Visit note: driverless low-lift pallet truck

The customer is a specialist maker of warehouse trucks who sells through dealers. Their buyers are small warehouses that want full pallets carried between goods-in and packing without a driver. They expect to sell 200 trucks a year at a middle price: cost matters, but a truck that stands idle costs the dealer more.

What it must do:
- Carry 1,500 kg, with the load's centre 600 mm from the fork heels.
- Enter EN 13698-1 pallets, 800 x 1,200 mm, from the 800 end. There are 600 mm between the outer blocks, with a 145 mm block in the middle. The top boards' underside is 100 mm above the floor, and no board crosses the floor.
- Lift the pallet at least 90 mm clear of the floor.
- Travel at 1.5 m/s laden; it may creep into a pallet. Stop within 1.4 m from full speed, laden or empty.
- Set pallets down within 10 mm of the planned place.
- Work 6 hours on a charge.

Where it works: dry halls with level concrete, and joints or dips up to 4 mm. Floor tape and reflectors aren't wanted. Goods stand up to 1,600 mm high, pallet included, both around the truck and on it, and it must still find its way. People walk everywhere, so ISO 3691-4 applies.

Limits: 1,750 mm long, 950 mm wide, 2,350 mm high and 450 kg. It must turn within a radius of 1,400 mm, measured to its outermost corner.

Service: a dealer's mechanic must be able to exchange the battery or the complete drive with hand tools and a hoist.

The maker is a sheet-metal and welding shop with some machining. Large moulds won't pay back at this volume, and they want motors and gearboxes bought complete.

# The design

**What the load asks**

The payload weighs 14.72 kN. With the drive wheel 238 mm ahead of the heels and the fork rollers 760 mm behind them, the rollers carry 14.72 x 838/998 = 12.4 kN of it. With the fork frame's weight I take 6.6 kN a fork. The linkage lies flattest at the start of the lift, so I reckon with the full load there, although the forks meet the pallet only 15 mm higher.

**1. Put wheels under the load**

A counterbalanced truck would need no wheels in the forks. But 1,500 kg at 600 mm is 900 kg m, and a 450 kg truck with 600 mm of body ahead of the heels cannot reach 270 kg m. So the forks carry rollers that run on the open floor inside the pallet.

**2. Fit the forks to the pallet**

- The forks are 160 mm wide and 560 mm over both, which leaves 20 mm to each outer block and 47 mm to the middle one.
- Lowered, their top is at 85 mm, 15 mm under the boards. A 120 mm lift takes it to 205 mm and the pallet 105 mm off the floor.
- One roller a fork would carry over 6 kN, above its 600 kg rating. Two on a bogie carry 3.3 kN each, and 3.5 kN at full lift, when they stand closer to the heels.
- The 80 mm rollers reach higher than the underside of the fork's top, so a window is cut over them.

**3. Raise heels and tips together**

A cylinder in each fork tip would need oil lines through the forks and a way to keep them level. I use one cylinder at the heels and a linkage. As the fork frame rises, two bell-crank levers push rods through the forks, and the rods swing the rockers down. Both levers are pinned to one 30 mm shaft, so the tips rise together.

- Rod force at the start: 6.6 kN x 135/26 = 34 kN.
- Each rod is a 24 mm hexagon in 42CrMo4, 671 mm between pins. It buckles at about 90 kN. Its opposite threads level the tips in place.
- The rod eyes' bushes bear 34,000/(20 x 40) = 43 MPa.

**4. Lift with oil, and weigh with it**

An electric ball screw would also lift this load, but it needs its own holding brake and overload limit. A bought power pack brings a check valve and a relief valve, and its pressure tells the truck what it carries.

At the start the forks rise 1.3 mm above the rollers per millimetre of ram, so the payload asks 12.4 x 1.3 + 2.4 = 18.5 kN. With the fork frame and friction I estimate 22 to 25 kN. A 55 mm bore gives 27.3 kN at 115 bar; 50 mm would give only 22.6. At 5.7 l/min the lift takes 3 s.

The cylinder is pinned at both ends and carries thrust only. The two frames lean together with about 4 kN (20 kN x 183/855), which two track rollers take in slotted ribs. Bronze screws guide the frame sideways.

**5. One wheel drives and steers**

Two fixed drive wheels steered by their speed difference would drag the fork rollers sideways in every turn. A single wheel on a slewing ring turns to 90 degrees and beyond, so the truck can pivot about its rollers.

- Traction: 5 N m x 20 x 0.9 = 90 N m, or 783 N at the 230 mm wheel. That is 4% of the laden weight, above the 2 to 3% that polyurethane wheels usually ask on level concrete. At 1.5 m/s the motor turns at 2,490 rpm of its 3,000.
- Steering: 1.27 N m x 215.25 x 0.85 = 232 N m. Turning on the spot under 3.6 kN scrubs with about 55 N m (friction 0.8, a quarter of the 75 mm width).
- The slewing ring is rated 135 kN static. Braking laden, 5 kN upright and 2.1 kN at the floor, 324 mm below it, come to an equivalent load of about 12 kN.

**6. Keep the drive wheel on the floor**

With three rigid wheels in front, a dip would unload the drive wheel. It is therefore mounted rigidly, and the two castors beside it are sprung, with 5 mm of travel down and 10 mm up.

**7. Brake by weight**

Full braking could tip the empty truck off its rollers. The brake has two 6 N m stages: one for the empty truck, both at once from 250 kg of load. Both give 240 N m, or 2.1 kN at the floor.

**8. See over the goods and around the feet**

A lifted load reaches 1,705 mm. The lower navigation lidar hangs from a gantry with its window above 1,820 mm, and a second stands on top. A tilted 3D lidar watches for things that jut into the path. Two scanners in the lower corners and a rubber safety edge guard people. With the stop button they enter a two-channel safety controller, which cuts the contactors, takes off torque and closes the brake.

**9. Let cables move and covers come off**

- The steered motor's leads lie in a loose 480 degree coil, and the fork leads hang in a bight between the frames.
- The pressure hose makes one bend of R120; its least is R115.
- Everything on the front cover runs to one 37-pole plug.

**Making, at 200 a year**

- Drive frame and gantry: laser-cut S235, bent or flat, with S355 for the guide ribs, and sawn hollow section and bar, welded and powder coated. Wide screw holes absorb weld scatter.
- Forks, uprights and linkage plates: S355. Pin holes in welded pairs are reamed after welding, so opposite plates line up.
- Drive plate: 20 mm S235. The slewing ring's seat and steering gearbox's pilot are milled in one set-up, which fixes the gear centres.
- Pins, shaft, cylinder parts and gears: turned, then ground, honed or hobbed where they run.
- Front cover: vacuum-formed ABS with 1.5 degrees of draft. Only the small hood, lamp housings and lamp lenses get injection moulds.
- Bought: motors, gearboxes, wheels, castors, power pack, battery, sensors and controls.

**Assembly and service**

1. Weld, machine and coat the frames; press in the bushes.
2. Build the drive on its plate, slide it in from the front on two runners and draw it up to the ledges with four M12 screws.
3. Pin in the cylinder; fit the power pack and hose, then the electrics and battery.
4. Fit the linkage to the forks and join the frames. Pick shims, set the side guides, level the tips.
5. Fit the gantry, then skirt, bumper, cover and panels. Test every stop input.

The 24 kg battery has two handles and comes out forwards once the side panels, cover and strap are off. To exchange the drive, the battery, skirt and bumper come off too; its screws are reached through the deck.

**Check against the brief**

- Payload 1,500 kg: the lift asks up to 25 kN of the 30.9 at the relief valve's 130 bar, a roller 3.5 of 5.9 kN; forks and welds to be worked out, then tested with an overload.
- Pallet entry and lift: met, 15 mm under the boards, 20 mm beside the outer blocks, and 105 mm clear for the 90 asked.
- Speed 1.5 m/s: met by calculation.
- Stopping in 1.4 m: 1,900 x 1.5²/(2 x 2,090) = 1.02 m laden and, with one stage, 0.43 m empty, plus reaction. Laden, 0.25 s is left for that; the delays of scanner, controller and brake must be added up, then tested.
- Placing within 10 mm: to be tested.
- Six hours: 2,048 Wh allows a mean of 341 W; to be tested.
- Dips of 4 mm: met, the castors move 5 mm down and 10 mm up. Starting laden against a sharp 4 mm joint asks about 3.4 kN of the drive's peak 2.3, so the control must back off for a run-up; to be tested.
- View above 1,600 mm goods: met, from 1,820 mm over a lifted 1,705. Finding its way without tape or reflectors: to be tested.
- Size: met, 1,560 x 845 x 2,100 mm of 1,750 x 950 x 2,350.
- Mass: about 400 kg estimated; to be weighed.
- Turning radius: met, about 1,225 of 1,400 mm with forks lowered.
- ISO 3691-4: not met yet, for the fork side named below; the rest to be assessed.
- Dealer service: the layout allows it. The side posts have lifting holes for the hoist and the drive slides out on its runners, but nothing is shown to carry it beyond them: a lifting table must be added; that and the times to be tested.
- Price: not costed.

Forks first, the truck is held to 0.3 m/s, but neither the corner scanners nor the safety edge covers that side, and a fork tip can still crush a foot. Before release safety-rated sensors must watch the way beyond both fork tips, empty and laden, and stop the truck for anything but the pallet it enters, and that stop must be tested. The model still lacks these sensors.

Weak spots that stay open: loads under 250 kg are braked like the empty truck, in up to 0.70 m plus reaction. It is no ramp truck: on a 10% slope, with 1,600 mm goods lifted and the forks downhill, 1.85 kN pulls on a drive wheel left with about 2.0 kN, and holding it would need a tyre friction of about 0.9. The buyer must still be asked whether ramps lie within reach, and the truck's map must bar them.

design.py (build123d, millimetres) builds the pieces and their assembly, and ends with product, the parts list, where each made piece names the folder of its shop programs. Part 1 of 5:

FILE: design.py
"""Autonomous low-lift pallet truck, 1500 kg. The white cover faces -y, the forks run from their heels at y = 0 toward +y."""
import functools
import math

from build123d import *


# ---- Front cover, console and lamps
COVER_Y, COVER_T, COVER_RIM_R = -382, 3, 10
COVER_Z0, COVER_Z1, COVER_TOP_Y = 254, 1347, -142
CROWN_R, CORNER_R, CORNER_X, DRAFT = 1500, 70, 306, 1.5
CORNER_Y = COVER_Y + CROWN_R - math.sqrt((CROWN_R - CORNER_R) ** 2 - CORNER_X**2)
NOTCH = [(256, COVER_Z0), (188, 302)]  # x, z: where the skirt rises into the cover
BROW_Z, BROW_ANGLE, BROW_R = 1105, 23, 3500
COVER_TRIM = [(-205, 950), (-82, 1222), (-82, 1304)]  # y, z: rear edge, under the side panels
COVER_SCREWS, COVER_HOLE = [(-222, 330), (-222, 620), (-222, 900), (-98, 1270)], 7  # y, z; wide holes let the plastic grow
CONSOLE_Y, CONSOLE_Z, CONSOLE_ANGLE = -168, 1335, 39
CONSOLE_WINDOW = [(339, 0, 7), (339, -168, 50), (235, -212, 200)]  # right half, on the slope
FASCIA_T, FASCIA_LAP, TAPE_T = 3, 9, 1
CONSOLE_RIB_X, CONSOLE_RIB_T, CONSOLE_RIB_W, CONSOLE_RIB_V, CONSOLE_RIB_SCREWS = (-219, 241), 3, 22, (-30, -185), [(12, 1270), (12, 1298)]
CONSOLE_PAD_T, CONSOLE_PAD_FITTED = 3, 2.6
SCREEN_W, SCREEN_H, SCREEN_V, SCREEN_LIP, SCREEN_DEEP, SCREEN_SCREW, SCREEN_CLAMP_T = 192, 152, -108, 8, 34, 50, 3
BUTTON_IN, BUTTON_OUT, BUTTON_UP, BUTTON_LOW = 183, 276, -68, -143
BUTTON_HOLE, BIG_BUTTON_HOLE = 22.3, 30.5  # IEC 60947-5-1
LAMP_Z, LAMP_L, LAMP_H, LAMP_SHIFT, LAMP_PROUD = 1094, 130, 48, 13, 1.5
LAMP_WALL, LAMP_FLANGE, MOULD_DRAFT = 2.5, 2, 0.6
LAMP_FRONT, LAMP_SIDE = (301, 361, 67), (-338, -235.5, 46)  # its window in x and in y: from, to, depth
LAMP_LENS_L, LAMP_LENS_H, LAMP_BOARD, LAMP_SEAT, LAMP_SCREW = 44, 30, (64, 30), 52, 27
BAR_Z, BAR_L, BAR_H, BAR_T, BAR_BOARD, BAR_SEAT_Y, BAR_SCREWS = 411, 380, 40, 6, (320, 24), -355, (-150, 0, 150)

# ---- Side panels, skirt and bumper
PANEL_X, PANEL_T, PANEL_R, PANEL_RETURN, PANEL_TOP = 392, 1.5, 1.5, 10.5, 1308
PANEL_SEAM = [(-240, COVER_Z0), (-240, 965), (-115, 1234), (-115, PANEL_TOP)]
PANEL_SCREWS, RIVET_HOLE, RIVET_HEAD = (320, 630, 940, 1250), 9, 1.5  # in M6 rivet nuts
VENT_Y, VENT_Z, VENT_L, VENT_W, VENT_PITCH, VENT_ROWS = (-135, -188), 894, 30, 4.5, 9, 14
SKIRT_T, SKIRT_Z0, SKIRT_GAP, SKIRT_FACET, SKIRT_WINDOW_Z, SKIRT_WINDOW_Y = 3, 127, 2, 10, 238, -250
SKIRT_SIDE_SCREWS, SKIRT_FRONT_SCREWS = [(-44, 177), (-228, 177)], (190, 210)
RECESS_X, RECESS_ANGLE, RECESS_L, RECESS_FLANGE, RECESS_T = 312, 60, 108, 42, 5
WING_L, WING_H, WING_RIB, WING_T = (-14, 27), 46, 11, 2
SHELF_Z, SHELF_T, GUARD_T, SCANNER_AT, SCANNER_LEAD_Z = 229, 5, 3, (52, 38), 201
RAIL_X, RAIL_Y, RAIL_R, RAIL_T, RAIL_Z0, RAIL_Z1 = 392, -379, 40, 5, 72, 126
RAIL_FRONT_SCREW, RAIL_SIDE_SCREWS, RAIL_LUG_T, RAIL_LUG_REACH = 270, (-50, -180), 6, 13
BEAM_X, BEAM_T = 215, 12  # behind the rail, between the castor plates
EDGE_DEEP, EDGE_TOP, RIBBON_Z, RIBBON_D = 23, 131, 115, 6
CHARGE_AT, CHARGE_SCREW, EDGE_LEAD = (-140, 190), 52, (-78, 228)  # on the right side
ISOLATOR_AT, ISOLATOR_D, ISOLATOR_PITCH, ISOLATOR_DEEP = (-150, 750), 52, (54, 54), 43  # on the right side

WALL_X, WALL_Y, WALL_T, WALL_R, WALL_TOP, WALL_SHOULDER, REAR_Y = 333, -100, 5, 8, 1445, 1425, -15
WALL_LEADS = [(105, 600), (85, 1310)]
WALL_ARCH = (300, 275)  # half width and height of the opening for the levers
SIDE_POST_W, SIDE_POST_D, SIDE_POST_WALL, SIDE_POST_TOP, LIFTING_HOLE_Z = 40, 50, 3, 1395, 1356
POST_GUSSET, POST_GUSSET_T = (28, 17), 12
SIDE_T, SIDE_FRONT = 5, -245
FAN_AT, FAN_PITCH = (-160, VENT_Z), 82.5
BASE_Z0, BASE_Z1, BASE_REAR = 110, 122, -192
WEB_X, WEB_T, WEB_FRONT, LUG_FOOT, LUG_TOP, LUG_T = 202, 8, -345, 36, (20, 27), 35
CLIP_AT, CLIP_EAR = (-189, 560), 17  # the steered motor's cable is held on the left web
DECK_Z, DECK_T, DECK_FRONT, DECK_SLOT, DECK_HOLE = 650, 6, -335, (262, -126), (-135, -124)
TOP_DECK_Z, TOP_DECK_T, SERVICE_AT = 1337, 3, (182, -121)
LID_X, LID_TOP, LID_T, LID_R, LID_SCREW, PAD_X = 298, 1456, 4, 4, (256, 1423), 237
HOOD_X, HOOD_FRONT, HOOD_Z0, HOOD_Z1, HOOD_WALL, HOOD_DRAFT, HOOD_PLINTH, HOOD_GROOVE = 109, -150, 1348, 1473, 3, 1, (-58, 60, 5), (80, 24, 10)
HOOD_GROOVE_Z, HOOD_SCREWS = 1378, [(s * HOOD_GROOVE[0], 1394) for s in (-1, 1)]
HANDLE_Y, HANDLE_LEGS, HANDLE_H = -126, (-34, -7, 7, 34), 45
HANDLE_BRACKET_T, HANDLE_BRACKET_SCREWS = 5, [(-30, 1390), (30, 1390)]
CASTOR_AT, CASTOR_D, CASTOR_W, CASTOR_TRAIL, CASTOR_PITCH = (288, -268), 80, 45, 28, (80, 60)
CASTOR_PIVOT, CASTOR_SWING, CASTOR_STOP = (-28, -78), (-5, 10), (28, 50)  # its sprung arm: y, z from the top plate; 5 mm down, 10 mm up; the stop pin's radius and angle
SPRING_D, SPRING_BORE, SPRING_FITTED, SPRING_FREE, SPRING_AT = 32, 16, 40, 51, (-38, -38)  # die spring, 67 N/mm: 530 N on the castor's wheel, 860 N at the stop

# ---- Gantry
POST_X, POST_Y, POST_W, POST_WALL, POST_Z0, POST_Z1 = 131, -120, 35, 3, 1320, 1917
SOCKET_W, SOCKET_WALL, SOCKET_Z0, SOCKET_Z1, POST_SCREWS = 40, 2, 1300, 1470, (1362, 1442, 1498)
NUT_BAR_T, SPOT_BOSS_D, SPOT_BOSS_T, AERIAL_FOOT_T = 6, 40, 12, 8
DUCT_X, DUCT_W, DUCT_WALL, DUCT_Z0, DUCT_Z1 = 118, 20, 1.5, 1472, 1828
ARCH_T, ARCH_Z0, ARCH_SOFFIT, ARCH_TOP = 3, 1893, (88, 1930), 1998
ARCH_FRONT = POST_Y - POST_W / 2 - ARCH_T
SOFFIT_T, SOFFIT_PATH, SOFFIT_SCREW = 2, [(POST_X - POST_W / 2 - 2, ARCH_Z0 + 5), (ARCH_SOFFIT[0], ARCH_SOFFIT[1] + 2)], 0.6
GUSSET_FROM, GUSSET_TO, GUSSET_DEEP, GUSSET_T = (124, 1938), (92, 1992), 30, 4
HEAD_X, HEAD_FRONT, HEAD_Z0, HEAD_T, CROWN_T = 78, -204, 1918, 3, 5
HEAD_RIB_X, HEAD_SCREW, PEDESTAL_D, PEDESTAL_T = -49, (-6, 1956), 80, 3
LIDAR_W, LIDAR_H, LIDAR_COLLAR, LIDAR_CAP_D, LIDAR_CAP_H, LIDAR_SCREW = 60, 50, (52, 6), 47, 44, 18
HEAD_LEAD_Z = 1972
TOP_LIDAR_Y, LOW_LIDAR_X, FRONT_LIDAR_AT, FRONT_LIDAR_TILT, VISOR_Z = -174, 12, (42, -243, 1958), 30, 1986
SPOT_Z, SPOT_D, AERIAL_X, AERIAL_L, AERIAL_LEAN = 1878, 62, 174, 124, 13

# ---- Forks and linkage; pivots as y, z with the forks lowered
FORK_X, FORK_W, FORK_L, FORK_T, FORK_R, FORK_Z0, FORK_TOP = 200, 160, 1150, 6, 8, 12, 85  # 560 over both, for the 600 between the outer blocks of an EN 13698-1 pallet
NOSE_Y, NOSE_W, NOSE_T, TIP_SENSOR_Z = 1020, 92, 5, 66
ROLLER_WINDOW = (104, 640, 850)  # width, from, to
LIFT = 120
LEVER_PIVOT, SHAFT, CRANK_PIN, ROD_PIN = (-235, 165), (-45, 105), (-71, 54), (600, 54)
ROCKER_PIVOT, BOGIE_PIN, BOW_PIN = (625, 28), (760, 40), (-52, 1060)
BACKREST_X, BACKREST_T, CHEEK_T, CHEEK_FRONT, DOUBLER_T = 315, 4, 15, -82, 12
PALLET_SENSOR = (-296, 114)  # x, z: beyond the torsion shaft; the pallet's boards lie from 100 to 144 on the floor, and from 85 to 129 on the forks
CHEEK_X = FORK_W / 2 - FORK_T - CHEEK_T / 2  # from the fork's middle
DOUBLER_X = FORK_W / 2 - FORK_T - DOUBLER_T / 2
BOW_X, BOW_Z0, BOW_H, BOW_D, BOW_GAP = FORK_X - FORK_W / 2 + FORK_T, 1100, 60, 80, 46
BOW_WALL, CROSS_SECTION = 5, (60, 40, 4)
CHEEK_TIE, CHEEK_TIE_L = (-BACKREST_T - CROSS_SECTION[1] / 2, 270), 2 * CHEEK_X - CHEEK_T
GUIDE_ROLLER, GUIDE_ROLLER_D, GUIDE_ROLLER_W, GUIDE_STUD, GUIDE_PLAY = (-52, 1020), 40, 20, 18, 0.3  # track roller KR 40
GUIDE_X, GUIDE_T, GUIDE_REAR, GUIDE_SLOT = BOW_X + CHEEK_T + 11, 15, -18, (GUIDE_ROLLER[1] - 3, GUIDE_ROLLER[1] + LIFT + 3)
SIDE_GUIDE, SIDE_GUIDE_D, SIDE_GUIDE_PITCH, SIDE_GUIDE_PLAY = (GUIDE_ROLLER[0], 1190), 20, 1.5, 0.3
SIDE_GUIDE_TIP, SIDE_GUIDE_THREAD, SIDE_GUIDE_NECK, SIDE_GUIDE_L, SIDE_GUIDE_FLATS = 3, 32, 35, 48, 22
LIFT_SWITCH_Z, FORK_LEAD, TIE_HOLES = 440, (-26, 200), [(-26, 340), (50, 50)]
CONDUIT_D, CONDUIT_WALL, CONDUIT_Y0, CONDUIT_Y1 = 12, 1.5, 180, 990
CONDUIT_X, CONDUIT_Z = FORK_X - FORK_W / 2 + FORK_T + FORK_R + 0.5, FORK_TOP - FORK_T - CONDUIT_D / 2
LINK_T, EYE_T, EYE_R, EYE_L, EYE_THREAD, LINK_GAP = 12, 40, 14, 55, 26, 42
SHAFT_D, PIN_D, SLIP, SHAFT_SLIP = 30, 20, 0.04, 0.09
PIN_SHIM_T, PIN_END_PLAY = 2, 0.4  # DIN 988 rings under the circlips, picked at assembly: rolled plate, coat and welding make a clevis up to 2 narrower or 3 wider
LEVER_HUB_D, LEVER_COLLAR_D, ROCKER_HUB_D, ROCKER_WELD, ARM_X = 48, 54, 38, 6, 46
ROCKER_LOCK_L, BUSH_FLANGE, SHAFT_FLANGE = 30, 1.5, 2
ROCKER_SHIM_T, SHAFT_SHIM_T, SIDE_PLAY = 1, 2.5, 0.5  # shims beside the bogies and against the flanges of the rocker, pivot and shaft bushes are picked at assembly to leave this play a side
LEVER_HUB_L = 2 * (CHEEK_X - SHAFT_FLANGE - SHAFT_SHIM_T - SIDE_PLAY) - CHEEK_T
ROD_FLATS, ROD_STUD = 24, 34
ROD_L = ROD_PIN[0] - CRANK_PIN[0] - 2 * (EYE_L - 22)
ROLLER_D, ROLLER_W, ROLLER_PITCH, BOGIE_T, BOGIE_H, SHIM_T = 80, 70, 104, 8, 46, 1.5  # the rollers' shims are picked to suit the coated bogie plates
BOGIE_RANGE, BOGIE_STOP_R, BOGIE_STOP_D = (-10, 68), 24, 6
BEARING_BORE, BEARING_D, BEARING_W = 20, 47, 14  # 6204

# ---- Lift cylinder and power pack
RAM_D, RAM_THREAD, RAM_PITCH, RAM_STUD, RAM_HEAD, BARREL_D, BARREL_BORE = 40, 20, 1.5, 25, 25, 65, 55
FOOT_Z, BARREL_Z0, BARREL_Z1, BARREL_THREAD, BARREL_BEVEL = 572, 656, 928, 27, 3
BASE_PIN = (BOW_PIN[0], 596)
PORT_Z, PORT_FACE, PORT_FLAT, OIL_WAY_Y, PAD_D, PAD_H = 633, 29, 28, -14, 14, 2
O_RING_BORE, O_RING_CORD, O_RING_SEAT = 57, 1.5, 1.15
PISTON_Z, PISTON_H, GLAND_D, GLAND_H, GLAND_RELIEF, GLAND_BUSH_Z = 676, 44, 78, 82, 4, 16
DRAIN_Z, DRAIN_FACE, DRAIN_FLAT, DRAIN_D, DRAIN_BOSS_D, DRAIN_BOSS_T, CYLINDER_BUSH_L = 875, 31, 26, 3, 18, 10, 25
SEAL_H, SEAL_GROOVE, PISTON_SEAL_Z, ROD_SEAL_Z = 7, 8, 8, 61
WEAR_RING_Z, WEAR_RING_H, WEAR_RING_T, PISTON_GAP = 26, 9.7, 2.5, 0.2
RIB_X, RIB_T, RIB_Z0, RIB_FOOT, BRACKET_T = BARREL_D / 2 + 1, 10, 320, 20, 12
PACK_AT, PACK_SCREW, PACK_PORT, ADAPTOR_L, ELBOW_L = (272, 450), 32, (-14, 24), 31, 12
PACK_H, PACK_X, PACK_PORT_DEEP, GAUGE_PORT, PRESSURE_SENSOR_L = 118, 50, 13, (-26, 0), 66
HOSE_D, HOSE_R, LEAK_X = 15, 120, 195  # EN 853 1SN DN8, 215 bar, which bends to R115 at the least; the leak-oil line passes between it and the web

# ---- Drive and steering unit
STEER_Y, STEER_RANGE, WHEEL_D, WHEEL_W, WHEEL_PCD = -238, 120, 230, 75, 80
MODULE, RING_TEETH, PINION_TEETH, BACKLASH, GEAR_Z, GEAR_W = 2, 123, 20, 0.12, 290, 18
PINION_R, PINION_ANGLE, PINION_BORE, PINION_H = MODULE * (RING_TEETH + PINION_TEETH) / 2, 35, 14, 32
PINION_BOSS_D, PINION_BOSS_H = 22, 1.5  # the washer's seat; beside it the wheel gearbox swings under the pinion's teeth
SLEW_Z, SLEW_H, SLEW_BORE, SLEW_D, SLEW_INNER_PCD, SLEW_OUTER_PCD = 310, 28, 115, 240, 139, 217
GEARBOX_PILOT, GEARBOX_SCREW_R, GEARBOX_SCREWS, LAYSHAFT_X = 90, 92, (70, 140, 220, 290), 70
SLEW_TOP, SLEW_SEAT, PLATE_T, PILOT_PLAY = SLEW_Z + SLEW_H, 5, 20, 0.05
PLATE_Z, PLATE_TOP = SLEW_TOP - SLEW_SEAT, SLEW_TOP - SLEW_SEAT + PLATE_T
LEDGE_W, LEDGE_L, LEDGE_Y, LEDGE_PITCH, LEDGE_HOLE = 36, 212, 12, 176, 15
LEDGE_SCREW, RUNNER_W = 21, 20  # from the web; the washers stay 9 from it, clear of the 5.6 fillet
MOUNT_SCREWS = [(s * (WEB_X - LEDGE_SCREW), LEDGE_Y + k * LEDGE_PITCH / 2) for s in (-1, 1) for k in (-1, 1)]
TOOLING_HOLES = [(s * 150, y) for s in (-1, 1) for y in (-70, 15)] + [(-140, 105)]
COIL_R, COIL_Z, COIL_WRAP = 82, (563, 612), 480  # the motor cable's loose coil: radius, heights, degrees
MOTOR_D, MOTOR_FLANGE, MOTOR_TOP, BRAKE_D, BRAKE_H, BRAKE_PCD, ENCODER_SCREW = 120, 18, 540, 103, 42.8, 90, 30
SERVO_W, SERVO_PCD, SERVO_PILOT, REDUCER_H, SERVO_H = 60, 70, 40, 88, 125
VANE_ANGLE, VANE_R, VANE_W, VANE_T, STEER_STOP_R, ZERO_LUG_R = 210, 102, 20, 8, 101, 116
GUARD_SCREWS, GUARD_EAR_T = [(10, -36), (10, 36)], 5  # from the pinion, x outward

# ---- Electrics; units as middle x, z and width, height, depth
BATTERY_W, BATTERY_D, BATTERY_H, BATTERY_Y, STRAP_T, STRAP_SCREWS = 400, 180, 210, -240, 2, [(x, y) for x in (-222, 222) for y in (-270, -210)]
BATTERY_GRIP = (110, 34, 28)  # a recessed handle in each end: width, height, depth
CLEAT_T, CLEAT_H, BATTERY_PLAY, FOAM_T, FOAM_FITTED = 4, 12, 1, 3, 2
TRAY_X, TRAY_Z0, TRAY_Z1, TRAY_T, TRAY_GAP, TRAY_SCREWS = 300, 890, 1250, 2, 10, [(x, z) for x in (-285, 285) for z in (1040, 1235)]
DIN_Z, DIN_L, DIN_SCREWS = 960, 540, (-258, -42, 258)
CONVERTER, TERMINALS, SAFETY, SWITCH, WIFI = (-170, 64, 110, 104), (-90, 80, 62, 50), (9, 90, 100, 110), (92, 54, 114, 90), (156, 46, 100, 90)  # middle x, width, height, depth
BUFFER = (-228, 36, 110, 100)
TRACTION_DRIVE, STEERING_DRIVE, COMPUTER = (-266, 535, 96, 150, 62), (-266, 355, 80, 110, 45), (120, 1140, 210, 130, 56)
CONTACTOR, FUSE = (-300, -200, 52, 56, 88), (300, -200, 34, 70, 32)  # on the deck: x, y
RESISTOR_AT, RESISTOR_SCREWS = (-300, -275), [(s * 20, s * 10.7) for s in (-1, 1)]
COVER_SOCKET, SOCKET_THREAD, COVER_PLUG_OUT = (-255, 1140, 80, 60, 40), 44, (50, 62)  # the plug's outlet: below its axis, before the socket's case
JUNCTION, JUNCTION_SCREWS, JUNCTION_GLAND, JUNCTION_PAD, JUNCTION_PILOT = (0, 1015, 60, 112, 34), [(0, -63), (0, 63)], 16, (30, 150, 12), 3.3
EAR, EAR_T, PLUG_Z, PLUG_L = 7, 3, 22, 3  # a unit's screws stand EAR beyond its case
BOARD_AT, BOARD_SIZE, BOARD_PITCH, BOARD_T, STANDOFF = (-150, 1140), (120, 80), (110, 70), 1.6, 10
BOARD_PLUGS = {name: (20 * (k % 5 - 2), 28 * (1 if k > 4 else -1)) for k, name in enumerate(("fan", "left lamp", "bar", "valve", "supply", "fault lamp", "left spot", "right spot", "right lamp", "bus"))}
GROMMETS = {"Bulkhead": (24, 19, WALL_T), "Deck": (32, 27, DECK_T), "Scanner": (14, 10, RECESS_T), "Edge": (9, 5, COVER_T + SIDE_T), "Upright": (15, 11, CHEEK_T), "Lid": (11, 7, LID_T), "Head": (12, 8, HEAD_T)}  # hole, bore, wall
PUSH_IN = ("Bulkhead", "Scanner", "Edge", "Lid")  # grommets with a tapered nose, fitted from one side
BAR_PLUG_X, AERIAL_LEAD_Y, TERMINAL_ANGLE = -130, -76, -30

X, Y, Z = Vector(1, 0, 0), Vector(0, 1, 0), Vector(0, 0, 1)
SIDES = (-1, 1)
PITCH = {3: 0.5, 4: 0.7, 5: 0.8, 6: 1, 8: 1.25, 10: 1.5, 12: 1.75, 16: 2}
CLINCH = {3: (4.2, 6.3, 1.5), 4: (5.4, 7.9, 2)}  # self-clinching nuts: shank, body, height
CLEAR = {3: 3.4, 4: 4.5, 5: 5.5, 6: 6.6, 8: 9, 10: 11, 12: 13.5}
ON_BASE = (Align.CENTER, Align.CENTER, Align.MIN)


# ================================================================ Ways of drawing
def polar(r, angle):
    return r * math.cos(math.radians(angle)), r * math.sin(math.radians(angle))


def tan(angle):
    return math.tan(math.radians(angle))


def stand(at, up, across=None):
    """A place whose z axis points along up."""
    return Plane(origin=at, x_dir=across, z_dir=up).location


def both(*half):
    """A whole outline from its right half."""
    return [*half, *((-c[0], *c[1:]) for c in reversed(half))]


def outline(*corners, mode=Mode.ADD):
    """A polygon in the open sketch; a corner's third number is its radius."""
    area = sum(a[0] * b[1] - b[0] * a[1] for a, b in zip(corners, corners[1:] + corners[:1]))
    with BuildSketch() as flat:
        Polygon(*[c[:2] for c in corners[:: 1 if area > 0 else -1]], align=None)
        for c in corners:
            if len(c) > 2 and c[2]:
                fillet(flat.vertices().sort_by_distance((*c[:2], 0))[0], c[2])
    add(flat.sketch, mode=mode)


def oblong(x0, y0, x1, y1, r=0, mode=Mode.ADD):
    outline((x0, y0, r), (x1, y0, r), (x1, y1, r), (x0, y1, r), mode=mode)


def window(x0, y0, x1, y1, r):
    oblong(x0, y0, x1, y1, r, Mode.SUBTRACT)


def holes(d, *spots):
    with Locations(*spots):
        Circle(d / 2, mode=Mode.SUBTRACT)


def link(*bosses):
    """A belt-shaped outline round the bosses (x, y, r), given anticlockwise."""
    corners = []
    for (x0, y0, r0), (x1, y1, r1) in zip(bosses, bosses[1:] + bosses[:1]):
        way = math.degrees(math.atan2(y1 - y0, x1 - x0) - math.acos((r0 - r1) / math.hypot(x1 - x0, y1 - y0)))
        corners += [tuple(Vector(x, y) + Vector(polar(r, way)))[:2] for x, y, r in ((x0, y0, r0), (x1, y1, r1))]
    outline(*corners)
    for x, y, r in bosses:
        with Locations((x, y)):
            Circle(r)


def strip(t, *path):
    """The section of a bent sheet. The metal lies left of the path; a point's third number is the inside radius."""
    points = [Vector(p[:2]) for p in path]
    lefts = [Z.cross(b - a).normalized() for a, b in zip(points, points[1:])]
    near, far = [], []
    for p, given, a, b in zip(points, path, lefts[:1] + lefts, lefts + lefts[-1:]):
        q, turn = p + (a + b) * (t / (1 + a.dot(b))), a.cross(b).Z
        bend = len(given) > 2
        near.append((p.X, p.Y, bend and given[2] + t * (turn > 0)))
        far.append((q.X, q.Y, bend and given[2] + t * (turn < 0)))
    outline(*near, *reversed(far))


def flange(start, end, inward, length, t, r, angle=90):
    """Bends a flange from the edge start to end of a sheet's outer face; length runs from the sharp outer corner."""
    run, setback = Vector(end) - Vector(start), (r + t) * tan(angle / 2)
    tip = polar(length, angle)
    with BuildSketch(Plane(start, Vector(inward).cross(run), run)) as section:
        strip(t, (-1, 0), (setback, 0, r), (setback + tip[0], tip[1]))
    extrude(section.sketch, amount=run.length, dir=run)


def turned(*profile, at=Plane.XY, mode=Mode.ADD):
    """Revolves a profile of (r, z) about the z axis of at."""
    with BuildSketch(Plane(at.origin, at.x_dir, -at.y_dir)) as half:
        outline(*profile)
    revolve(half.sketch, Axis(at.origin, at.z_dir), mode=mode)


def rod(d, z0, z1, at=(0, 0), mode=Mode.ADD):
    with Locations((*at, z0)):
        Cylinder(d / 2, z1 - z0, align=ON_BASE, mode=mode)


def bore(d, z0, z1, at=(0, 0)):
    rod(d, z0, z1, at, Mode.SUBTRACT)


def block(x0, y0, z0, x1, y1, z1, r=0, mode=Mode.ADD):
    with BuildSketch(Plane.XY.offset(z0)) as flat:
        oblong(x0, y0, x1, y1, r)
    extrude(flat.sketch, amount=z1 - z0, mode=mode)


def drill(d, at, along, depth, point=False):
    """A hole from at, depth long at its full diameter; blind ones end in the drill's point."""
    turned((0, 0), (d / 2, 0), (d / 2, depth), (0, depth + point * d / 2 / tan(59)), at=Plane(at, z_dir=along), mode=Mode.SUBTRACT)


def tap_drill(d, pitch):
    return round(d - pitch, 1) if d - pitch <= 13 else round(2 * (d - pitch)) / 2


def tap(d, at, along, depth, pitch=None):
    """A blind tapped hole, drilled three pitches deeper."""
    pitch = pitch or PITCH[d]
    drill(tap_drill(d, pitch), at, along, depth + 3 * pitch, point=True)
    drill(d, at, along, depth)


def tube(w, h, wall, length):
    """A length of hollow section along z."""
    with BuildSketch() as section:
        RectangleRounded(w, h, 1.5 * wall)
        RectangleRounded(w - 2 * wall, h - 2 * wall, 0.5 * wall, mode=Mode.SUBTRACT)
    extrude(section.sketch, amount=length)


def sleeve(d, inside, length):
    with BuildPart() as part:
        rod(d, 0, length)
        bore(inside, 0, length)
    return part.part


def mirrored(piece):
    with BuildPart() as part:
        add(piece)
        mirror(about=Plane.YZ, mode=Mode.REPLACE)
    return part.part


def facing(y):
    """The plane at y on which x and z are drawn; it looks toward the front."""
    return Plane.XZ.offset(-y)


def side_x(y, inset):
    """Where the cover's drafted side lies at y, inset from its outside."""
    return CORNER_X + (CORNER_R - inset) / math.cos(math.radians(DRAFT)) + (y - CORNER_Y) * tan(DRAFT)


def facet_y(x, inset):
    """Where the skirt's flat between crown and corner lies at x."""
    return COVER_Y + CROWN_R - (CROWN_R - inset) / math.cos(math.radians(SKIRT_FACET)) + x * tan(SKIRT_FACET)


def side_plate_place(s):
    return Pos(s * side_x(0, COVER_T + SIDE_T / 2), 0, 0) * Rot(0, 0, -s * DRAFT)


def on_side(s, y, z, inset=0):
    """A place on the body's side that looks outward."""
    return side_plate_place(s) * stand((s * (COVER_T + SIDE_T / 2 - inset), y, z), s * X, s * Y)


def on_facet(s, z, inset=0):
    """A screw's place on the skirt, beside a scanner's recess."""
    out = Vector(s * math.sin(math.radians(SKIRT_FACET)), -math.cos(math.radians(SKIRT_FACET)))
    x = RECESS_X - RECESS_FLANGE + 13
    return stand(Vector(s * x, facet_y(x, SKIRT_T), z) + out * (SKIRT_T - inset), out, s * Z.cross(out))


def ears(unit):
    """The four screw places of an electrical unit."""
    x, y, w, h, _ = unit
    return [(x + i * (w / 2 - EAR), y + j * (h / 2 + EAR)) for i in SIDES for j in SIDES]


def grid(at, pitch):
    return [(at[0] + i * pitch[0] / 2, at[1] + j * pitch[1] / 2) for i in SIDES for j in SIDES]


def circle_of(pcd, count, start=0):
    return [polar(pcd / 2, start + k * 360 / count) for k in range(count)]


COVER_X = side_x(COVER_TRIM[-1][0], 0)
CONSOLE = Plane((0, CONSOLE_Y, CONSOLE_Z), X, (0, *polar(1, 90 + CONSOLE_ANGLE)))
FASCIA = CONSOLE.offset(-COVER_T - TAPE_T)  # the fascia's face
CONSOLE_SEAT = FASCIA.offset(-FASCIA_T - CONSOLE_PAD_FITTED)  # the top of the ribs under it
LAMP = Plane((CORNER_X, CORNER_Y, LAMP_Z), (1, 1, 0), (1, -1, 0))  # looks out through the right corner
HANDLE = Plane((0, HANDLE_Y, HOOD_Z1 + HOOD_PLINTH[2] - (WALL_Y - HANDLE_Y) * tan(HOOD_DRAFT)), X, (0, -tan(HOOD_DRAFT), 1))
RECESS = Vector(RECESS_X, facet_y(RECESS_X, SKIRT_T))
SCANNER = RECESS + Vector(polar(SCANNER_AT[0], RECESS_ANGLE)) + Vector(polar(SCANNER_AT[1], RECESS_ANGLE - 90))
FRONT_LIDAR = Plane(FRONT_LIDAR_AT, (0, *polar(1, 180 - FRONT_LIDAR_TILT)), (0, *polar(1, 270 - FRONT_LIDAR_TILT)))
PINION_AT = polar(PINION_R, PINION_ANGLE)
PINION = Pos(*PINION_AT) * Rot(0, 0, PINION_ANGLE)
STEER_STOPS = [polar(STEER_STOP_R, VANE_ANGLE + s * (STEER_RANGE + math.degrees(math.asin((VANE_W / 2 + 8) / STEER_STOP_R)))) for s in SIDES]


# ================================================================ Front cover, console and lamps
@functools.cache
def cover_body(inset, low=COVER_Z0 - 40, back=-60):
    """The solid that the cover's skin encloses, inset from its outside."""
    with BuildPart() as body:
        with BuildSketch(Plane.XY.offset(low)) as plan:
            with Locations((0, COVER_Y + CROWN_R)):
                Circle(CROWN_R - inset)
            outline(*both((side_x(COVER_Y - 20, inset), COVER_Y - 20), (side_x(back, inset), back)), mode=Mode.INTERSECT)
            fillet(plan.vertices().group_by(Axis.Y)[0], CORNER_R - inset)
        extrude(amount=COVER_Z1 + 20 - low)
        split(bisect_by=Plane((0, COVER_TOP_Y, COVER_Z1 - inset), X, (0, -tan(DRAFT), 1)), keep=Keep.BOTTOM)
        split(bisect_by=CONSOLE.offset(-inset), keep=Keep.BOTTOM)
        fillet([e for e in body.edges() if e.bounding_box().min.Z > BROW_Z and e.center().Y < back - 1], COVER_RIM_R - inset)
        with BuildSketch(Plane((0, COVER_Y, BROW_Z), X, (0, *polar(1, 90 - BROW_ANGLE))).offset(-60)):  # the scooped brow
            with Locations((0, -BROW_R)):
                Circle(BROW_R + inset)
        extrude(amount=260, mode=Mode.SUBTRACT)
        fillet(body.faces(Select.LAST).sort_by_distance((0, COVER_Y + 20, BROW_Z + 45))[0].edges(), COVER_RIM_R - inset)
    return body.part


def cover_band(outer, inner):
    """A layer parallel to the cover's outside, between two insets."""
    with BuildPart() as band:
        add(cover_body(outer))
        add(cover_body(inner, COVER_Z0 - 60, -40), mode=Mode.SUBTRACT)
    return band.part


def console_window(grow=0, mode=Mode.ADD):
    with BuildSketch() as flat:
        outline(*both(*CONSOLE_WINDOW))
        if grow:
            offset(amount=grow)
    add(flat.sketch, mode=mode)


def lamp_slot(grow):
    """Round toward the front, nearly square on the side."""
    x0, x1, h = LAMP_SHIFT - LAMP_L / 2 - grow, LAMP_SHIFT + LAMP_L / 2 + grow, LAMP_H / 2 + grow
    outline((x0, -h, h - 2), (x1, -h, 9 + grow), (x1, h, 9 + grow), (x0, h, h - 2))


def lamp_front():
    """The right lamp's window is cut by halves: this one from the front, the next from the side."""
    z0, z1 = LAMP_Z - LAMP_H / 2 - 0.5, LAMP_Z + LAMP_H / 2 + 0.5
    outline((LAMP_FRONT[0], z0, LAMP_H / 2 - 2), (LAMP_FRONT[1], z0, 7), (LAMP_FRONT[1], z1, 7), (LAMP_FRONT[0], z1, LAMP_H / 2 - 2))


def lamp_side():
    z0, z1 = LAMP_Z - LAMP_H / 2 - 0.5, LAMP_Z + LAMP_H / 2 + 0.5
    outline((LAMP_SIDE[0], z0, 7), (LAMP_SIDE[1], z0, 9), (LAMP_SIDE[1], z1, 9), (LAMP_SIDE[0], z1, 7))


def cover_notch():
    (x0, z0), (x1, z1) = NOTCH
    outline(*both((x0 + (x0 - x1) / 4, z0 - (z1 - z0) / 4), (x1, z1, 8)))


def cover_trim():
    """What is kept, seen from the side."""
    outline((COVER_Y - 20, COVER_Z0), (COVER_TRIM[0][0], COVER_Z0), *COVER_TRIM, (COVER_TOP_Y, COVER_TRIM[-1][1], 7), (COVER_TOP_Y, COVER_Z1 + 10), (COVER_Y - 20, COVER_Z1 + 10))


def make_front_cover():
    with BuildPart() as cover:
        add(cover_band(0, COVER_T))
        with BuildSketch(Plane.YZ):
            cover_trim()
        extrude(amount=PANEL_X, both=True, mode=Mode.INTERSECT)
        with BuildSketch(facing(COVER_Y + 50)):
            cover_notch()
            with Locations((0, BAR_Z)):
                SlotOverall(BAR_L + 1, BAR_H + 1)
        extrude(amount=60, mode=Mode.SUBTRACT)
        with BuildSketch(CONSOLE):
            console_window()
        extrude(amount=COVER_T + 1, both=True, mode=Mode.SUBTRACT)
        with BuildSketch(facing(COVER_Y)):
            lamp_front()
            mirror(about=Plane.YZ)
        extrude(amount=LAMP_FRONT[2], dir=Y, mode=Mode.SUBTRACT)
        for s in SIDES:
            with BuildSketch(Plane.YZ.offset(s * COVER_X)):
                lamp_side()
            extrude(amount=LAMP_SIDE[2], dir=-s * X, mode=Mode.SUBTRACT)
        with Locations(*[on_side(s, *spot) for s in SIDES for spot in COVER_SCREWS]):
            Cylinder(COVER_HOLE / 2, 4 * COVER_T, mode=Mode.SUBTRACT)
    return cover.part


def make_fascia():
    with BuildPart() as fascia:
        with BuildSketch():
            console_window(FASCIA_LAP)
            with Locations((0, SCREEN_V)):
                RectangleRounded(SCREEN_W - 2 * SCREEN_LIP + 1, SCREEN_H - 2 * SCREEN_LIP + 1, 2, mode=Mode.SUBTRACT)
            holes(BIG_BUTTON_HOLE, (-BUTTON_IN, BUTTON_UP), (BUTTON_OUT, BUTTON_LOW))
            holes(BUTTON_HOLE, *[(x, BUTTON_UP) for x in (-BUTTON_OUT, BUTTON_IN, BUTTON_OUT)], *[(x, BUTTON_LOW) for x in (-BUTTON_OUT, -BUTTON_IN, BUTTON_IN)])
        extrude(amount=-FASCIA_T)
    return fascia.part


def make_fascia_tape():
    """Elastic tape lets the plastic cover grow against the aluminium."""
    with BuildPart() as tape:
        with BuildSketch():
            console_window(FASCIA_LAP)
            console_window(0.5, Mode.SUBTRACT)
        extrude(amount=TAPE_T)
    return tape.part


def make_console_rib():
    """It stands out from the bulkhead under the fascia, so that a blow on the stop button goes into the frame."""
    t = CONSOLE_RIB_T
    top, tip = [CONSOLE_SEAT.from_local_coords((0, v, -2 * t)) for v in CONSOLE_RIB_V]
    heel, head = [Vector(-t, WALL_Y - 2 * t, z) for z in (CONSOLE_RIB_SCREWS[0][1] - 12, CONSOLE_RIB_SCREWS[1][1] + 12)]
    with BuildPart() as rib:
        with BuildSketch(Plane.YZ):
            outline(*[(p.Y, p.Z) for p in (heel, head, top, tip)], (tip.Y + 8, tip.Z - 10, 4))
        extrude(amount=-t)
        flange(top, tip, -X, CONSOLE_RIB_W, t, t)
        flange(head, heel, X, CONSOLE_RIB_W + t, t, t)
        for x, z in CONSOLE_RIB_SCREWS:
            drill(CLEAR[5], (x, WALL_Y, z), -Y, t)
    return rib.part


def make_console_pad():
    with BuildPart() as pad:
        block(-CONSOLE_RIB_W, CONSOLE_RIB_V[1], 0, -2 * CONSOLE_RIB_T, CONSOLE_RIB_V[0], CONSOLE_PAD_T)
    return pad.part


def console_rib_screws():
    return [(rib + x, z) for rib in CONSOLE_RIB_X for x, z in CONSOLE_RIB_SCREWS]


def make_screen_clamp():
    """Screwed tight to the screen's back, it squeezes the foam under the bezel by a third."""
    t = SCREEN_CLAMP_T
    x, back = SCREEN_W / 2 + t, -SCREEN_DEEP - t
    with BuildPart() as clamp:
        with BuildSketch(Plane.XZ):
            strip(t, (-x, -FASCIA_T), (-x, back, t), (x, back, t), (x, -FASCIA_T))
        extrude(amount=20, both=True)
        for s in SIDES:
            bore(CLEAR[4], back, -SCREEN_DEEP, (s * SCREEN_SCREW, 0))
    return clamp.part


def lamp_layer(outer, inner, grow, draft=MOULD_DRAFT):
    """The part of a layer of the cover that lies within the corner lamp's outline, in the lamp's own frame."""
    with BuildPart() as layer:
        with BuildSketch():
            lamp_slot(grow)
        extrude(amount=CORNER_R + 10, taper=draft)
        add(LAMP.to_local_coords(cover_band(outer, inner)), mode=Mode.INTERSECT)
    return layer.part


def make_lamp_housing():
    with BuildPart() as housing:
        add(lamp_layer(-LAMP_PROUD, COVER_T + 1, 0.3))
        add(lamp_layer(COVER_T, COVER_T + LAMP_FLANGE, 5.5, -MOULD_DRAFT))  # bonded behind the cover
        add(lamp_layer(LAMP_WALL - LAMP_PROUD, 2 * COVER_T, 0.3 - LAMP_WALL), mode=Mode.SUBTRACT)
        block(-LAMP_LENS_L / 2, -LAMP_LENS_H / 2, 0, LAMP_LENS_L / 2, LAMP_LENS_H / 2, CORNER_R + 10, 8, Mode.SUBTRACT)
        for s in SIDES:  # bosses for the board
            turned((1.2, LAMP_SEAT), (2.9, LAMP_SEAT), (3.1, LAMP_SEAT + 13), (0, LAMP_SEAT + 13), (0, LAMP_SEAT + 10), (1.1, LAMP_SEAT + 10), at=Plane((s * LAMP_SCREW, 0, 0)))
    return housing.part


def make_lamp_lens():
    face = CORNER_R + LAMP_PROUD
    seat = face - LAMP_WALL

    def layer(outer, inner, length, high, r):
        with BuildPart() as shell:
            block(-length / 2, -high / 2, 0, length / 2, high / 2, face + 1, r)
            with Locations(Rot(90, 0, 0)):
                Cylinder(outer, LAMP_H, mode=Mode.INTERSECT)
                Cylinder(inner, LAMP_H, mode=Mode.SUBTRACT)
        return shell.part

    with BuildPart() as lens:
        add(layer(face, seat - 0.5, LAMP_LENS_L - 0.4, LAMP_LENS_H - 0.4, 8))
        add(layer(seat, seat - 1.5, LAMP_LENS_L + 2, LAMP_LENS_H + 6, 9))  # rim, bonded behind the housing
        add(layer(seat, seat - 2, LAMP_LENS_L - 4, LAMP_LENS_H - 4, 6), mode=Mode.SUBTRACT)
    return lens.part


def make_bar_lens():
    with BuildPart() as lens:
        with BuildSketch():
            with Locations((0, COVER_Y + CROWN_R)):
                Circle(CROWN_R - COVER_T + BAR_T)
                Circle(CROWN_R - COVER_T, mode=Mode.SUBTRACT)
        extrude(amount=BAR_H, both=True)
        for r in (CROWN_R - 30, CROWN_R + 10):  # its ends stand square to the sheet
            with BuildSketch(facing(COVER_Y + CROWN_R - r)):
                SlotOverall(2 * r * math.tan(BAR_L / 2 / CROWN_R), BAR_H)
        loft(mode=Mode.INTERSECT)
    return lens.part


def make_bar_holder():
    """The board is screwed to its back and shines through the window."""
    wall = 2.5
    with BuildPart() as holder:
        with BuildSketch(facing(BAR_SEAT_Y)):
            SlotOverall(BAR_L - 6, BAR_H - 4)
        extrude(amount=40)
        with BuildPart(mode=Mode.PRIVATE) as brim:
            with BuildSketch(facing(BAR_SEAT_Y)):
                SlotOverall(BAR_L + 18, BAR_H + 18)
            extrude(amount=40)
            bore(2 * (CROWN_R - COVER_T - wall), -BAR_H, BAR_H, (0, COVER_Y + CROWN_R))
        add(brim.part)
        rod(2 * (CROWN_R - COVER_T), -BAR_H, BAR_H, (0, COVER_Y + CROWN_R), Mode.INTERSECT)
        with BuildSketch(facing(BAR_SEAT_Y - wall)):
            SlotOverall(BAR_L - 12, BAR_H - 10)
        extrude(amount=40, mode=Mode.SUBTRACT)
        with BuildSketch(facing(BAR_SEAT_Y)):
            RectangleRounded(2 * BAR_SCREWS[-1] - 12, BAR_BOARD[1] - 4, 2)
        extrude(amount=wall, mode=Mode.SUBTRACT)
        with BuildSketch(facing(BAR_SEAT_Y)):
            with Locations(*[(x, 0) for x in BAR_SCREWS]):
                Circle(3.5)
            oblong(-2, 4 - BAR_H / 2, 2, 0)
        extrude(amount=11)
        for x in BAR_SCREWS:
            drill(2.3, (x, BAR_SEAT_Y, 0), -Y, 11)
    return holder.part


def board(size, spots):
    with BuildPart() as bare:
        with BuildSketch():
            Rectangle(*size)
            holes(3.2, *spots)
        extrude(amount=BOARD_T)
    return bare.part


def make_bar_board():
    return board(BAR_BOARD, [(x, 0) for x in BAR_SCREWS])


def make_lamp_board():
    return board(LAMP_BOARD, [(s * LAMP_SCREW, 0) for s in SIDES])


def make_output_board():
    return board(BOARD_SIZE, grid((0, 0), BOARD_PITCH))


# ================================================================ Side panels, skirt and bumper
def side_panel():
    bend, rear = PANEL_R + PANEL_T, REAR_Y + RIVET_HEAD + PANEL_T
    seam = [(y + bend, z) for y, z in PANEL_SEAM[:-1]] + [(PANEL_SEAM[-1][0] + bend, PANEL_TOP - bend)]
    with BuildPart() as panel:
        with BuildSketch(Plane.YZ.offset(PANEL_X)):
            outline(*seam, (rear - bend, PANEL_TOP - bend), (rear - bend, COVER_Z0))
            with Locations(*[(y, VENT_Z) for y in VENT_Y]):
                with GridLocations(0, VENT_PITCH, 1, VENT_ROWS):
                    SlotOverall(VENT_L, VENT_W, mode=Mode.SUBTRACT)
        extrude(amount=-PANEL_T)
        rim = [Vector(PANEL_X, *p) for p in (*seam, (rear - bend, PANEL_TOP - bend), (rear - bend, COVER_Z0))]
        for a, b, length in zip(rim, rim[1:], [PANEL_RETURN] * 4 + [PANEL_X - WALL_X - 10]):
            gap = (b - a).normalized() * 3.5
            flange(b - gap, a + gap, -X, length, PANEL_T, PANEL_R)
        for z in PANEL_SCREWS:
            drill(CLEAR[6], (WALL_X + SIDE_POST_W / 2, rear, z), -Y, PANEL_T)
    return panel.part


def make_right_panel():
    with BuildPart() as panel:
        add(side_panel())
        drill(ISOLATOR_D, (PANEL_X, *ISOLATOR_AT), -X, PANEL_T)  # the isolator's knob
    return panel.part


def make_left_panel():
    return mirrored(side_panel())

def make_skirt():
    corner_y = facet_y(side_x(facet_y(RAIL_X, 0), 0), 0)
    half = [(side_x(corner_y, 0), corner_y, CORNER_R - SKIRT_T), (side_x(REAR_Y - 1, 0), REAR_Y - 1)]
    (x0, z0), (x1, z1) = NOTCH
    with BuildPart() as skirt:
        with BuildSketch(Plane.XY.offset(SKIRT_Z0)):
            strip(SKIRT_T, *both(*half)[2:], (0, facet_y(0, 0), CROWN_R - SKIRT_T), *half)
        extrude(amount=z1 - SKIRT_GAP - SKIRT_Z0)
        with BuildPart(mode=Mode.PRIVATE) as waste:
            for y in (COVER_Y - 20, REAR_Y + 10):  # the shoulder, cut square to the crown
                spread = (COVER_Y + CROWN_R - y) / (CROWN_R * math.cos(x0 / CROWN_R))
                with BuildSketch(facing(y)):
                    outline(((x0 - SKIRT_GAP) * spread, z0 - SKIRT_GAP), (2 * RAIL_X, z0 - SKIRT_GAP), (2 * RAIL_X, z1), ((x1 - 2 * SKIRT_GAP) * spread, z1))
            loft()
            with BuildSketch(Plane.XY.offset(SKIRT_Z0)):  # the scanner's window
                front, back = Vector(polar(20, SKIRT_FACET - 90)), Vector(side_x(SKIRT_WINDOW_Y, 0), SKIRT_WINDOW_Y)
                out = Vector(polar(20, -DRAFT))
                outline(*[(p.X, p.Y) for p in (RECESS - front, RECESS + front, Vector(RAIL_X + 20, RAIL_Y), back + out, back - out)])
            extrude(amount=SKIRT_WINDOW_Z - SKIRT_Z0)
        add([waste.part, mirrored(waste.part)], mode=Mode.SUBTRACT)
        screws = [on_side(s, *spot) for s in SIDES for spot in SKIRT_SIDE_SCREWS] + [on_facet(s, z) for s in SIDES for z in SKIRT_FRONT_SCREWS]
        with Locations(*screws, *[on_side(1, CHARGE_AT[0] + s * CHARGE_SCREW, CHARGE_AT[1]) for s in SIDES]):
            Cylinder(CLEAR[5] / 2, 4 * SKIRT_T, mode=Mode.SUBTRACT)
        with Locations(*[on_side(s, *EDGE_LEAD) for s in SIDES]):
            Cylinder(GROMMETS["Edge"][0] / 2, 4 * SKIRT_T, mode=Mode.SUBTRACT)
        with Locations(on_side(1, *CHARGE_AT)):
            Cylinder(10, 4 * SKIRT_T, mode=Mode.SUBTRACT)
    return skirt.part


def make_right_recess():
    path = [RECESS - Vector(polar(RECESS_FLANGE, SKIRT_FACET)), RECESS, RECESS + Vector(polar(RECESS_L, RECESS_ANGLE))]
    with BuildPart() as recess:
        with BuildSketch(Plane.XY.offset(BASE_Z1)):
            strip(RECESS_T, tuple(path[0])[:2], (RECESS.X, RECESS.Y, RECESS_T), tuple(path[2])[:2])
        extrude(amount=SHELF_Z - BASE_Z1)
        with Locations(*[on_facet(1, z, SKIRT_T) for z in SKIRT_FRONT_SCREWS]):
            Cylinder(5 / 2, 4 * RECESS_T, mode=Mode.SUBTRACT)
        drill(GROMMETS["Scanner"][0], SCANNER + Z * SCANNER_LEAD_Z, (*polar(1, RECESS_ANGLE + 90), 0), SCANNER_AT[1] + RECESS_T)  # the scanner's lead
    return recess.part


def make_left_recess():
    return mirrored(make_right_recess())


def make_scanner_wing():
    """Its two ribs fend knocks off the edge of a scanner's window."""
    h = WING_H / 2
    with BuildPart() as wing:
        with BuildSketch(Plane.YZ.offset(WING_L[0])):
            strip(WING_T, (-h, WING_RIB), (-h, 0, WING_T), (h, 0, WING_T), (h, WING_RIB))
        extrude(amount=WING_L[1] - WING_L[0])
        fillet(wing.edges().filter_by(Axis.Y).group_by(Axis.Z)[-1], 4)
        for s in SIDES:
            bore(CLEAR[5], 0, WING_T, (0, s * (SKIRT_FRONT_SCREWS[1] - SKIRT_FRONT_SCREWS[0]) / 2))
    return wing.part


def make_scanner_shelf():
    with BuildPart() as shelf:
        with BuildSketch():
            outline(*both((40, -SCANNER_AT[1] - 12, 3), (40, 31, 24)))
            holes(CLEAR[4], *[(s * LIDAR_SCREW, 0) for s in SIDES])
        extrude(amount=SHELF_T)
    return shelf.part


def make_scanner_guard():
    x = LIDAR_W / 2 + 2 * GUARD_T + 1
    with BuildPart() as guard:
        with BuildSketch(Plane.XZ):
            strip(GUARD_T, (x, -LIDAR_H + 4), (x, 0, GUARD_T), (-x, 0, GUARD_T), (-x, -LIDAR_H + 4))
        extrude(amount=24, both=True)
        fillet(guard.edges().filter_by(Axis.X).group_by(Axis.Z)[0], 6)
        for s in SIDES:
            bore(CLEAR[4], -GUARD_T, 0, (s * LIDAR_SCREW, 0))
    return guard.part


def rail_lugs():
    """Places under the castor plates, on the lugs' screws; y points to the rail."""
    front = [Pos(s * RAIL_FRONT_SCREW, RAIL_Y + RAIL_LUG_REACH, BASE_Z0) * Rot(0, 0, 180) for s in SIDES]
    return front + [Pos(s * (RAIL_X - RAIL_LUG_REACH), y, BASE_Z0) * Rot(0, 0, -s * 90) for s in SIDES for y in RAIL_SIDE_SCREWS]


def make_bumper_rail():
    with BuildPart() as rail:
        with BuildSketch(Plane.XY.offset(RAIL_Z0)):
            strip(RAIL_T, (RAIL_X, REAR_Y), (RAIL_X, RAIL_Y, RAIL_R), (-RAIL_X, RAIL_Y, RAIL_R), (-RAIL_X, REAR_Y))
        extrude(amount=RAIL_Z1 - RAIL_Z0)
    return rail.part


def make_rail_lug():
    with BuildPart() as lug:
        with BuildSketch():
            outline(*both((14, -12, 8), (22, RAIL_LUG_REACH)))
            holes(CLEAR[10], (0, 0))  # wide for its M8 screw, as the rail is a rolled piece
        extrude(amount=-RAIL_LUG_T)
    return lug.part


def make_bumper_beam():
    with BuildPart() as beam:
        with BuildSketch(facing(RAIL_Y + BEAM_T)):
            oblong(-BEAM_X, RAIL_Z0 + 3, BEAM_X, BASE_Z1 + 1, 3)
        extrude(amount=BEAM_T)
    return beam.part


def along_rail(draw):
    """Sweeps a section, drawn outward and up from the rail's face, round the rail."""
    x, y = RAIL_X + RAIL_T, RAIL_Y - RAIL_T
    with BuildPart() as swept:
        with BuildLine():
            FilletPolyline((x, REAR_Y), (x, y), (-x, y), (-x, REAR_Y), radius=RAIL_R + RAIL_T)
        with BuildSketch(Plane((x, REAR_Y, 0), X, -Y)):
            draw()
        sweep()
    return swept.part


def make_safety_edge():
    def section():
        outline((0, RAIL_Z0), (EDGE_DEEP, RAIL_Z0, 16), (EDGE_DEEP, EDGE_TOP, 14), (0, EDGE_TOP))
        window(4, RAIL_Z0 + 6, EDGE_DEEP - 6, RAIL_Z1 - 4, 5)
        holes(RIBBON_D, (EDGE_DEEP - 0.5, RIBBON_Z))

    with BuildPart() as edge:
        add(along_rail(section))
        for s in SIDES:  # its ends turn up to the terminals
            turned((0, 0), (8, 0), (8, 76, 7), (0, 76), at=Plane((s * (RAIL_X + RAIL_T + 8.5), REAR_Y - 9, EDGE_TOP - 8)))
    return edge.part


def make_safety_ribbon():
    def section():
        with Locations((EDGE_DEEP - 0.5, RIBBON_Z)):
            Circle(RIBBON_D / 2)

    return along_rail(section)


# ================================================================ Drive frame
def make_bulkhead():
    arch_x, arch_z = WALL_ARCH
    flat_x = WALL_X - WALL_T - WALL_R - 1
    with BuildPart() as wall:
        with BuildSketch(Plane.XY.offset(BASE_Z1)):
            strip(WALL_T, (-WALL_X, REAR_Y), (-WALL_X, WALL_Y, WALL_R), (WALL_X, WALL_Y, WALL_R), (WALL_X, REAR_Y))
        extrude(amount=WALL_TOP - BASE_Z1)
        with BuildSketch(facing(REAR_Y)):  # sloped shoulders
            for s in SIDES:
                outline((s * (LID_X + 2), WALL_TOP), (s * flat_x, WALL_SHOULDER), (s * WALL_X, WALL_SHOULDER), (s * WALL_X, WALL_TOP))
        extrude(amount=REAR_Y - WALL_Y, mode=Mode.SUBTRACT)
        with BuildSketch(facing(WALL_Y + WALL_T)):
            oblong(-arch_x, 0, arch_x, arch_z, 20)
            spots = {CLEAR[10]: [(s * LID_SCREW[0], LID_SCREW[1]) for s in SIDES] + [(PACK_AT[0] + s * PACK_SCREW, PACK_AT[1]) for s in SIDES], CLEAR[4]: HOOD_SCREWS, CLEAR[5]: HANDLE_BRACKET_SCREWS,
                     30: [(0, PORT_Z)], GROMMETS["Bulkhead"][0]: [(s * x, z) for s in SIDES for x, z in WALL_LEADS],  # ways for hoses and leads
                     12: [(-BOW_X - CHEEK_T / 2, LIFT_SWITCH_Z + k * LIFT) for k in (0, 1)], 4: TRAY_SCREWS + ears(TRACTION_DRIVE) + ears(STEERING_DRIVE), 5: console_rib_screws()}
            for d, at in spots.items():
                with Locations(*at):
                    Circle(d / 2)
        extrude(amount=WALL_T, mode=Mode.SUBTRACT)
    return wall.part


def make_side_post():
    with BuildPart() as post:
        tube(SIDE_POST_W, SIDE_POST_D, SIDE_POST_WALL, SIDE_POST_TOP - BASE_Z1)
        for z in PANEL_SCREWS:
            drill(RIVET_HOLE, (0, SIDE_POST_D / 2, z - BASE_Z1), -Y, SIDE_POST_WALL)
        drill(22, (SIDE_POST_W / 2, 4, LIFTING_HOLE_Z - BASE_Z1), -X, SIDE_POST_W)
    return post.part


def make_post_cap():
    with BuildPart() as cap:
        with BuildSketch():
            RectangleRounded(SIDE_POST_W - 2, SIDE_POST_D - 2, 4)
        extrude(amount=SIDE_POST_WALL)
    return cap.part


def make_post_gusset():
    with BuildPart() as gusset:
        with BuildSketch(Plane.XZ):
            outline((0, 0), (POST_GUSSET[0], 0), (POST_GUSSET[0] - 3, POST_GUSSET[1], 12), (0, POST_GUSSET[1]))
        extrude(amount=POST_GUSSET_T / 2, both=True)
    return gusset.part


def make_side_plate():
    top = TOP_DECK_Z + TOP_DECK_T
    with BuildPart() as plate:
        with BuildSketch(Plane.YZ):
            outline((SIDE_FRONT, BASE_Z1), (REAR_Y - 2, BASE_Z1), (REAR_Y - 2, PANEL_TOP - 4), (REAR_Y - SIDE_POST_D, PANEL_TOP - 4), (REAR_Y - SIDE_POST_D, top),
                    (COVER_TOP_Y + 3, top), (COVER_TOP_Y + 3, 1230), (SIDE_FRONT, 990))
            window(-195, 270, -75, DECK_Z - 30, 20)
            holes(ISOLATOR_D + 4, ISOLATOR_AT)
            outline((-190, 975, 15), (-75, 975, 15), (-75, 1200, 15), (-105, 1200, 15), mode=Mode.SUBTRACT)
            holes(86, FAN_AT)
            holes(20, CHARGE_AT)
            holes(GROMMETS["Edge"][0], EDGE_LEAD)
            holes(4, *grid(FAN_AT, (FAN_PITCH, FAN_PITCH)), *grid(ISOLATOR_AT, ISOLATOR_PITCH))
            holes(5, *COVER_SCREWS, *SKIRT_SIDE_SCREWS, *[(CHARGE_AT[0] + s * CHARGE_SCREW, CHARGE_AT[1]) for s in SIDES])
        extrude(amount=SIDE_T / 2, both=True)
    return plate.part


def make_castor_plate():
    inner = FORK_X - LUG_T / 2 - 4
    with BuildPart() as plate:
        with BuildSketch():
            outline((inner, RAIL_Y + BEAM_T), (BEAM_X + 6, RAIL_Y + BEAM_T), (BEAM_X + 6, RAIL_Y), (RAIL_X, RAIL_Y, RAIL_R), (RAIL_X, REAR_Y), (WALL_X - 10, REAR_Y), (WALL_X - 10, WALL_Y + 12, 6),
                    (WALL_ARCH[0] - 6, WALL_Y + 12), (WALL_ARCH[0] - 6, BASE_REAR, 15), (inner, BASE_REAR))
            holes(8, *grid(CASTOR_AT, CASTOR_PITCH), *[(at.position.X, at.position.Y) for at in rail_lugs() if at.position.X > 0])
        extrude(amount=(BASE_Z1 - BASE_Z0) / 2, both=True)
    return plate.part


def make_web():
    """It stands on the pivot lug, between the lever's plates."""
    y, top = LEVER_PIVOT[0], LEVER_PIVOT[1] + LUG_TOP[1]
    with BuildPart() as web:
        with BuildSketch(Plane.YZ):
            outline((WEB_FRONT, BASE_Z1), (y - LUG_FOOT, BASE_Z1), (y - LUG_TOP[0], top), (y + LUG_FOOT, top), (WALL_Y, WALL_ARCH[1] + 5), (WALL_Y, DECK_Z), (DECK_FRONT + 10, DECK_Z), (WEB_FRONT, DECK_Z - 80))
            window(-200, 380, WALL_Y - 12, 530, 10)
            holes(5, (CLIP_AT[0] - CLIP_EAR, CLIP_AT[1]))
        extrude(amount=WEB_T / 2, both=True)
    return web.part


def make_pivot_lug():
    high = LEVER_PIVOT[1] - BASE_Z1
    with BuildPart() as lug:
        with BuildSketch(Plane.YZ):
            outline(*both((LUG_FOOT, -high), LUG_TOP))
            holes(PIN_D + 3, (0, 0))
        extrude(amount=LUG_T / 2, both=True)
    return lug.part


def make_deck():
    inset = COVER_T + SIDE_T
    with BuildPart() as deck:
        with BuildSketch():
            outline(*both((280, DECK_FRONT), (side_x(SIDE_FRONT, inset), SIDE_FRONT), (side_x(WALL_Y, inset), WALL_Y)))
            with Locations(*[(s * DECK_SLOT[0], DECK_SLOT[1]) for s in SIDES]):
                SlotOverall(96, 36, mode=Mode.SUBTRACT)
            holes(16, *[(x, STEER_Y + y) for x, y in MOUNT_SCREWS])  # a driver reaches the drive plate's screws
            holes(GROMMETS["Deck"][0], DECK_HOLE)
            holes(92, (PINION_AT[0], STEER_Y + PINION_AT[1]))  # the steering motor is changed from above
            holes(6, *STRAP_SCREWS)
            holes(4, *ears(CONTACTOR), *ears(FUSE))
            holes(3, *[(RESISTOR_AT[0] + x, RESISTOR_AT[1] + y) for x, y in RESISTOR_SCREWS])
        extrude(amount=DECK_T)
    return deck.part


def make_battery_cleat():
    with BuildPart() as cleat:
        with BuildSketch(Plane.XZ):
            outline(*both((60, 0), (60, CLEAT_H, 4)))
        extrude(amount=CLEAT_T / 2, both=True)
    return cleat.part


def make_lower_bracket():
    """The drive unit slides in on two of these, and its screws lift it off them."""
    with BuildPart() as bracket:
        with BuildSketch():
            outline((0, -LEDGE_L / 2), (0, LEDGE_L / 2), (-RUNNER_W, LEDGE_L / 2, 12), (-RUNNER_W, -LEDGE_L / 2, 12))
        extrude(amount=-BRACKET_T)
    return bracket.part


def make_upper_bracket():
    """The wheel's load presses the drive plate up against it; wide holes take up the weldment's scatter."""
    with BuildPart() as bracket:
        with BuildSketch():
            outline((0, -LEDGE_L / 2), (0, LEDGE_L / 2), (-LEDGE_W, LEDGE_L / 2, 8), (-LEDGE_W, -LEDGE_L / 2, 8))
            holes(LEDGE_HOLE, *[(-LEDGE_SCREW, s * LEDGE_PITCH / 2) for s in SIDES])
        extrude(amount=BRACKET_T)
    return bracket.part


def make_cylinder_rib():
    (y, z), wall = BASE_PIN, WALL_Y + WALL_T
    with BuildPart() as rib:
        with BuildSketch(Plane.YZ):
            outline((wall, RIB_Z0), (wall + RIB_FOOT, RIB_Z0), (y + 26, z - 40), (y + 26, z + 22, 14), (y - 14, z + 44), (y - 14, BARREL_Z0 + 30), (wall + 8, BARREL_Z0 + 70), (wall, BARREL_Z0 + 70))
            holes(PIN_D, BASE_PIN)
        extrude(amount=RIB_T / 2, both=True)
    return rib.part
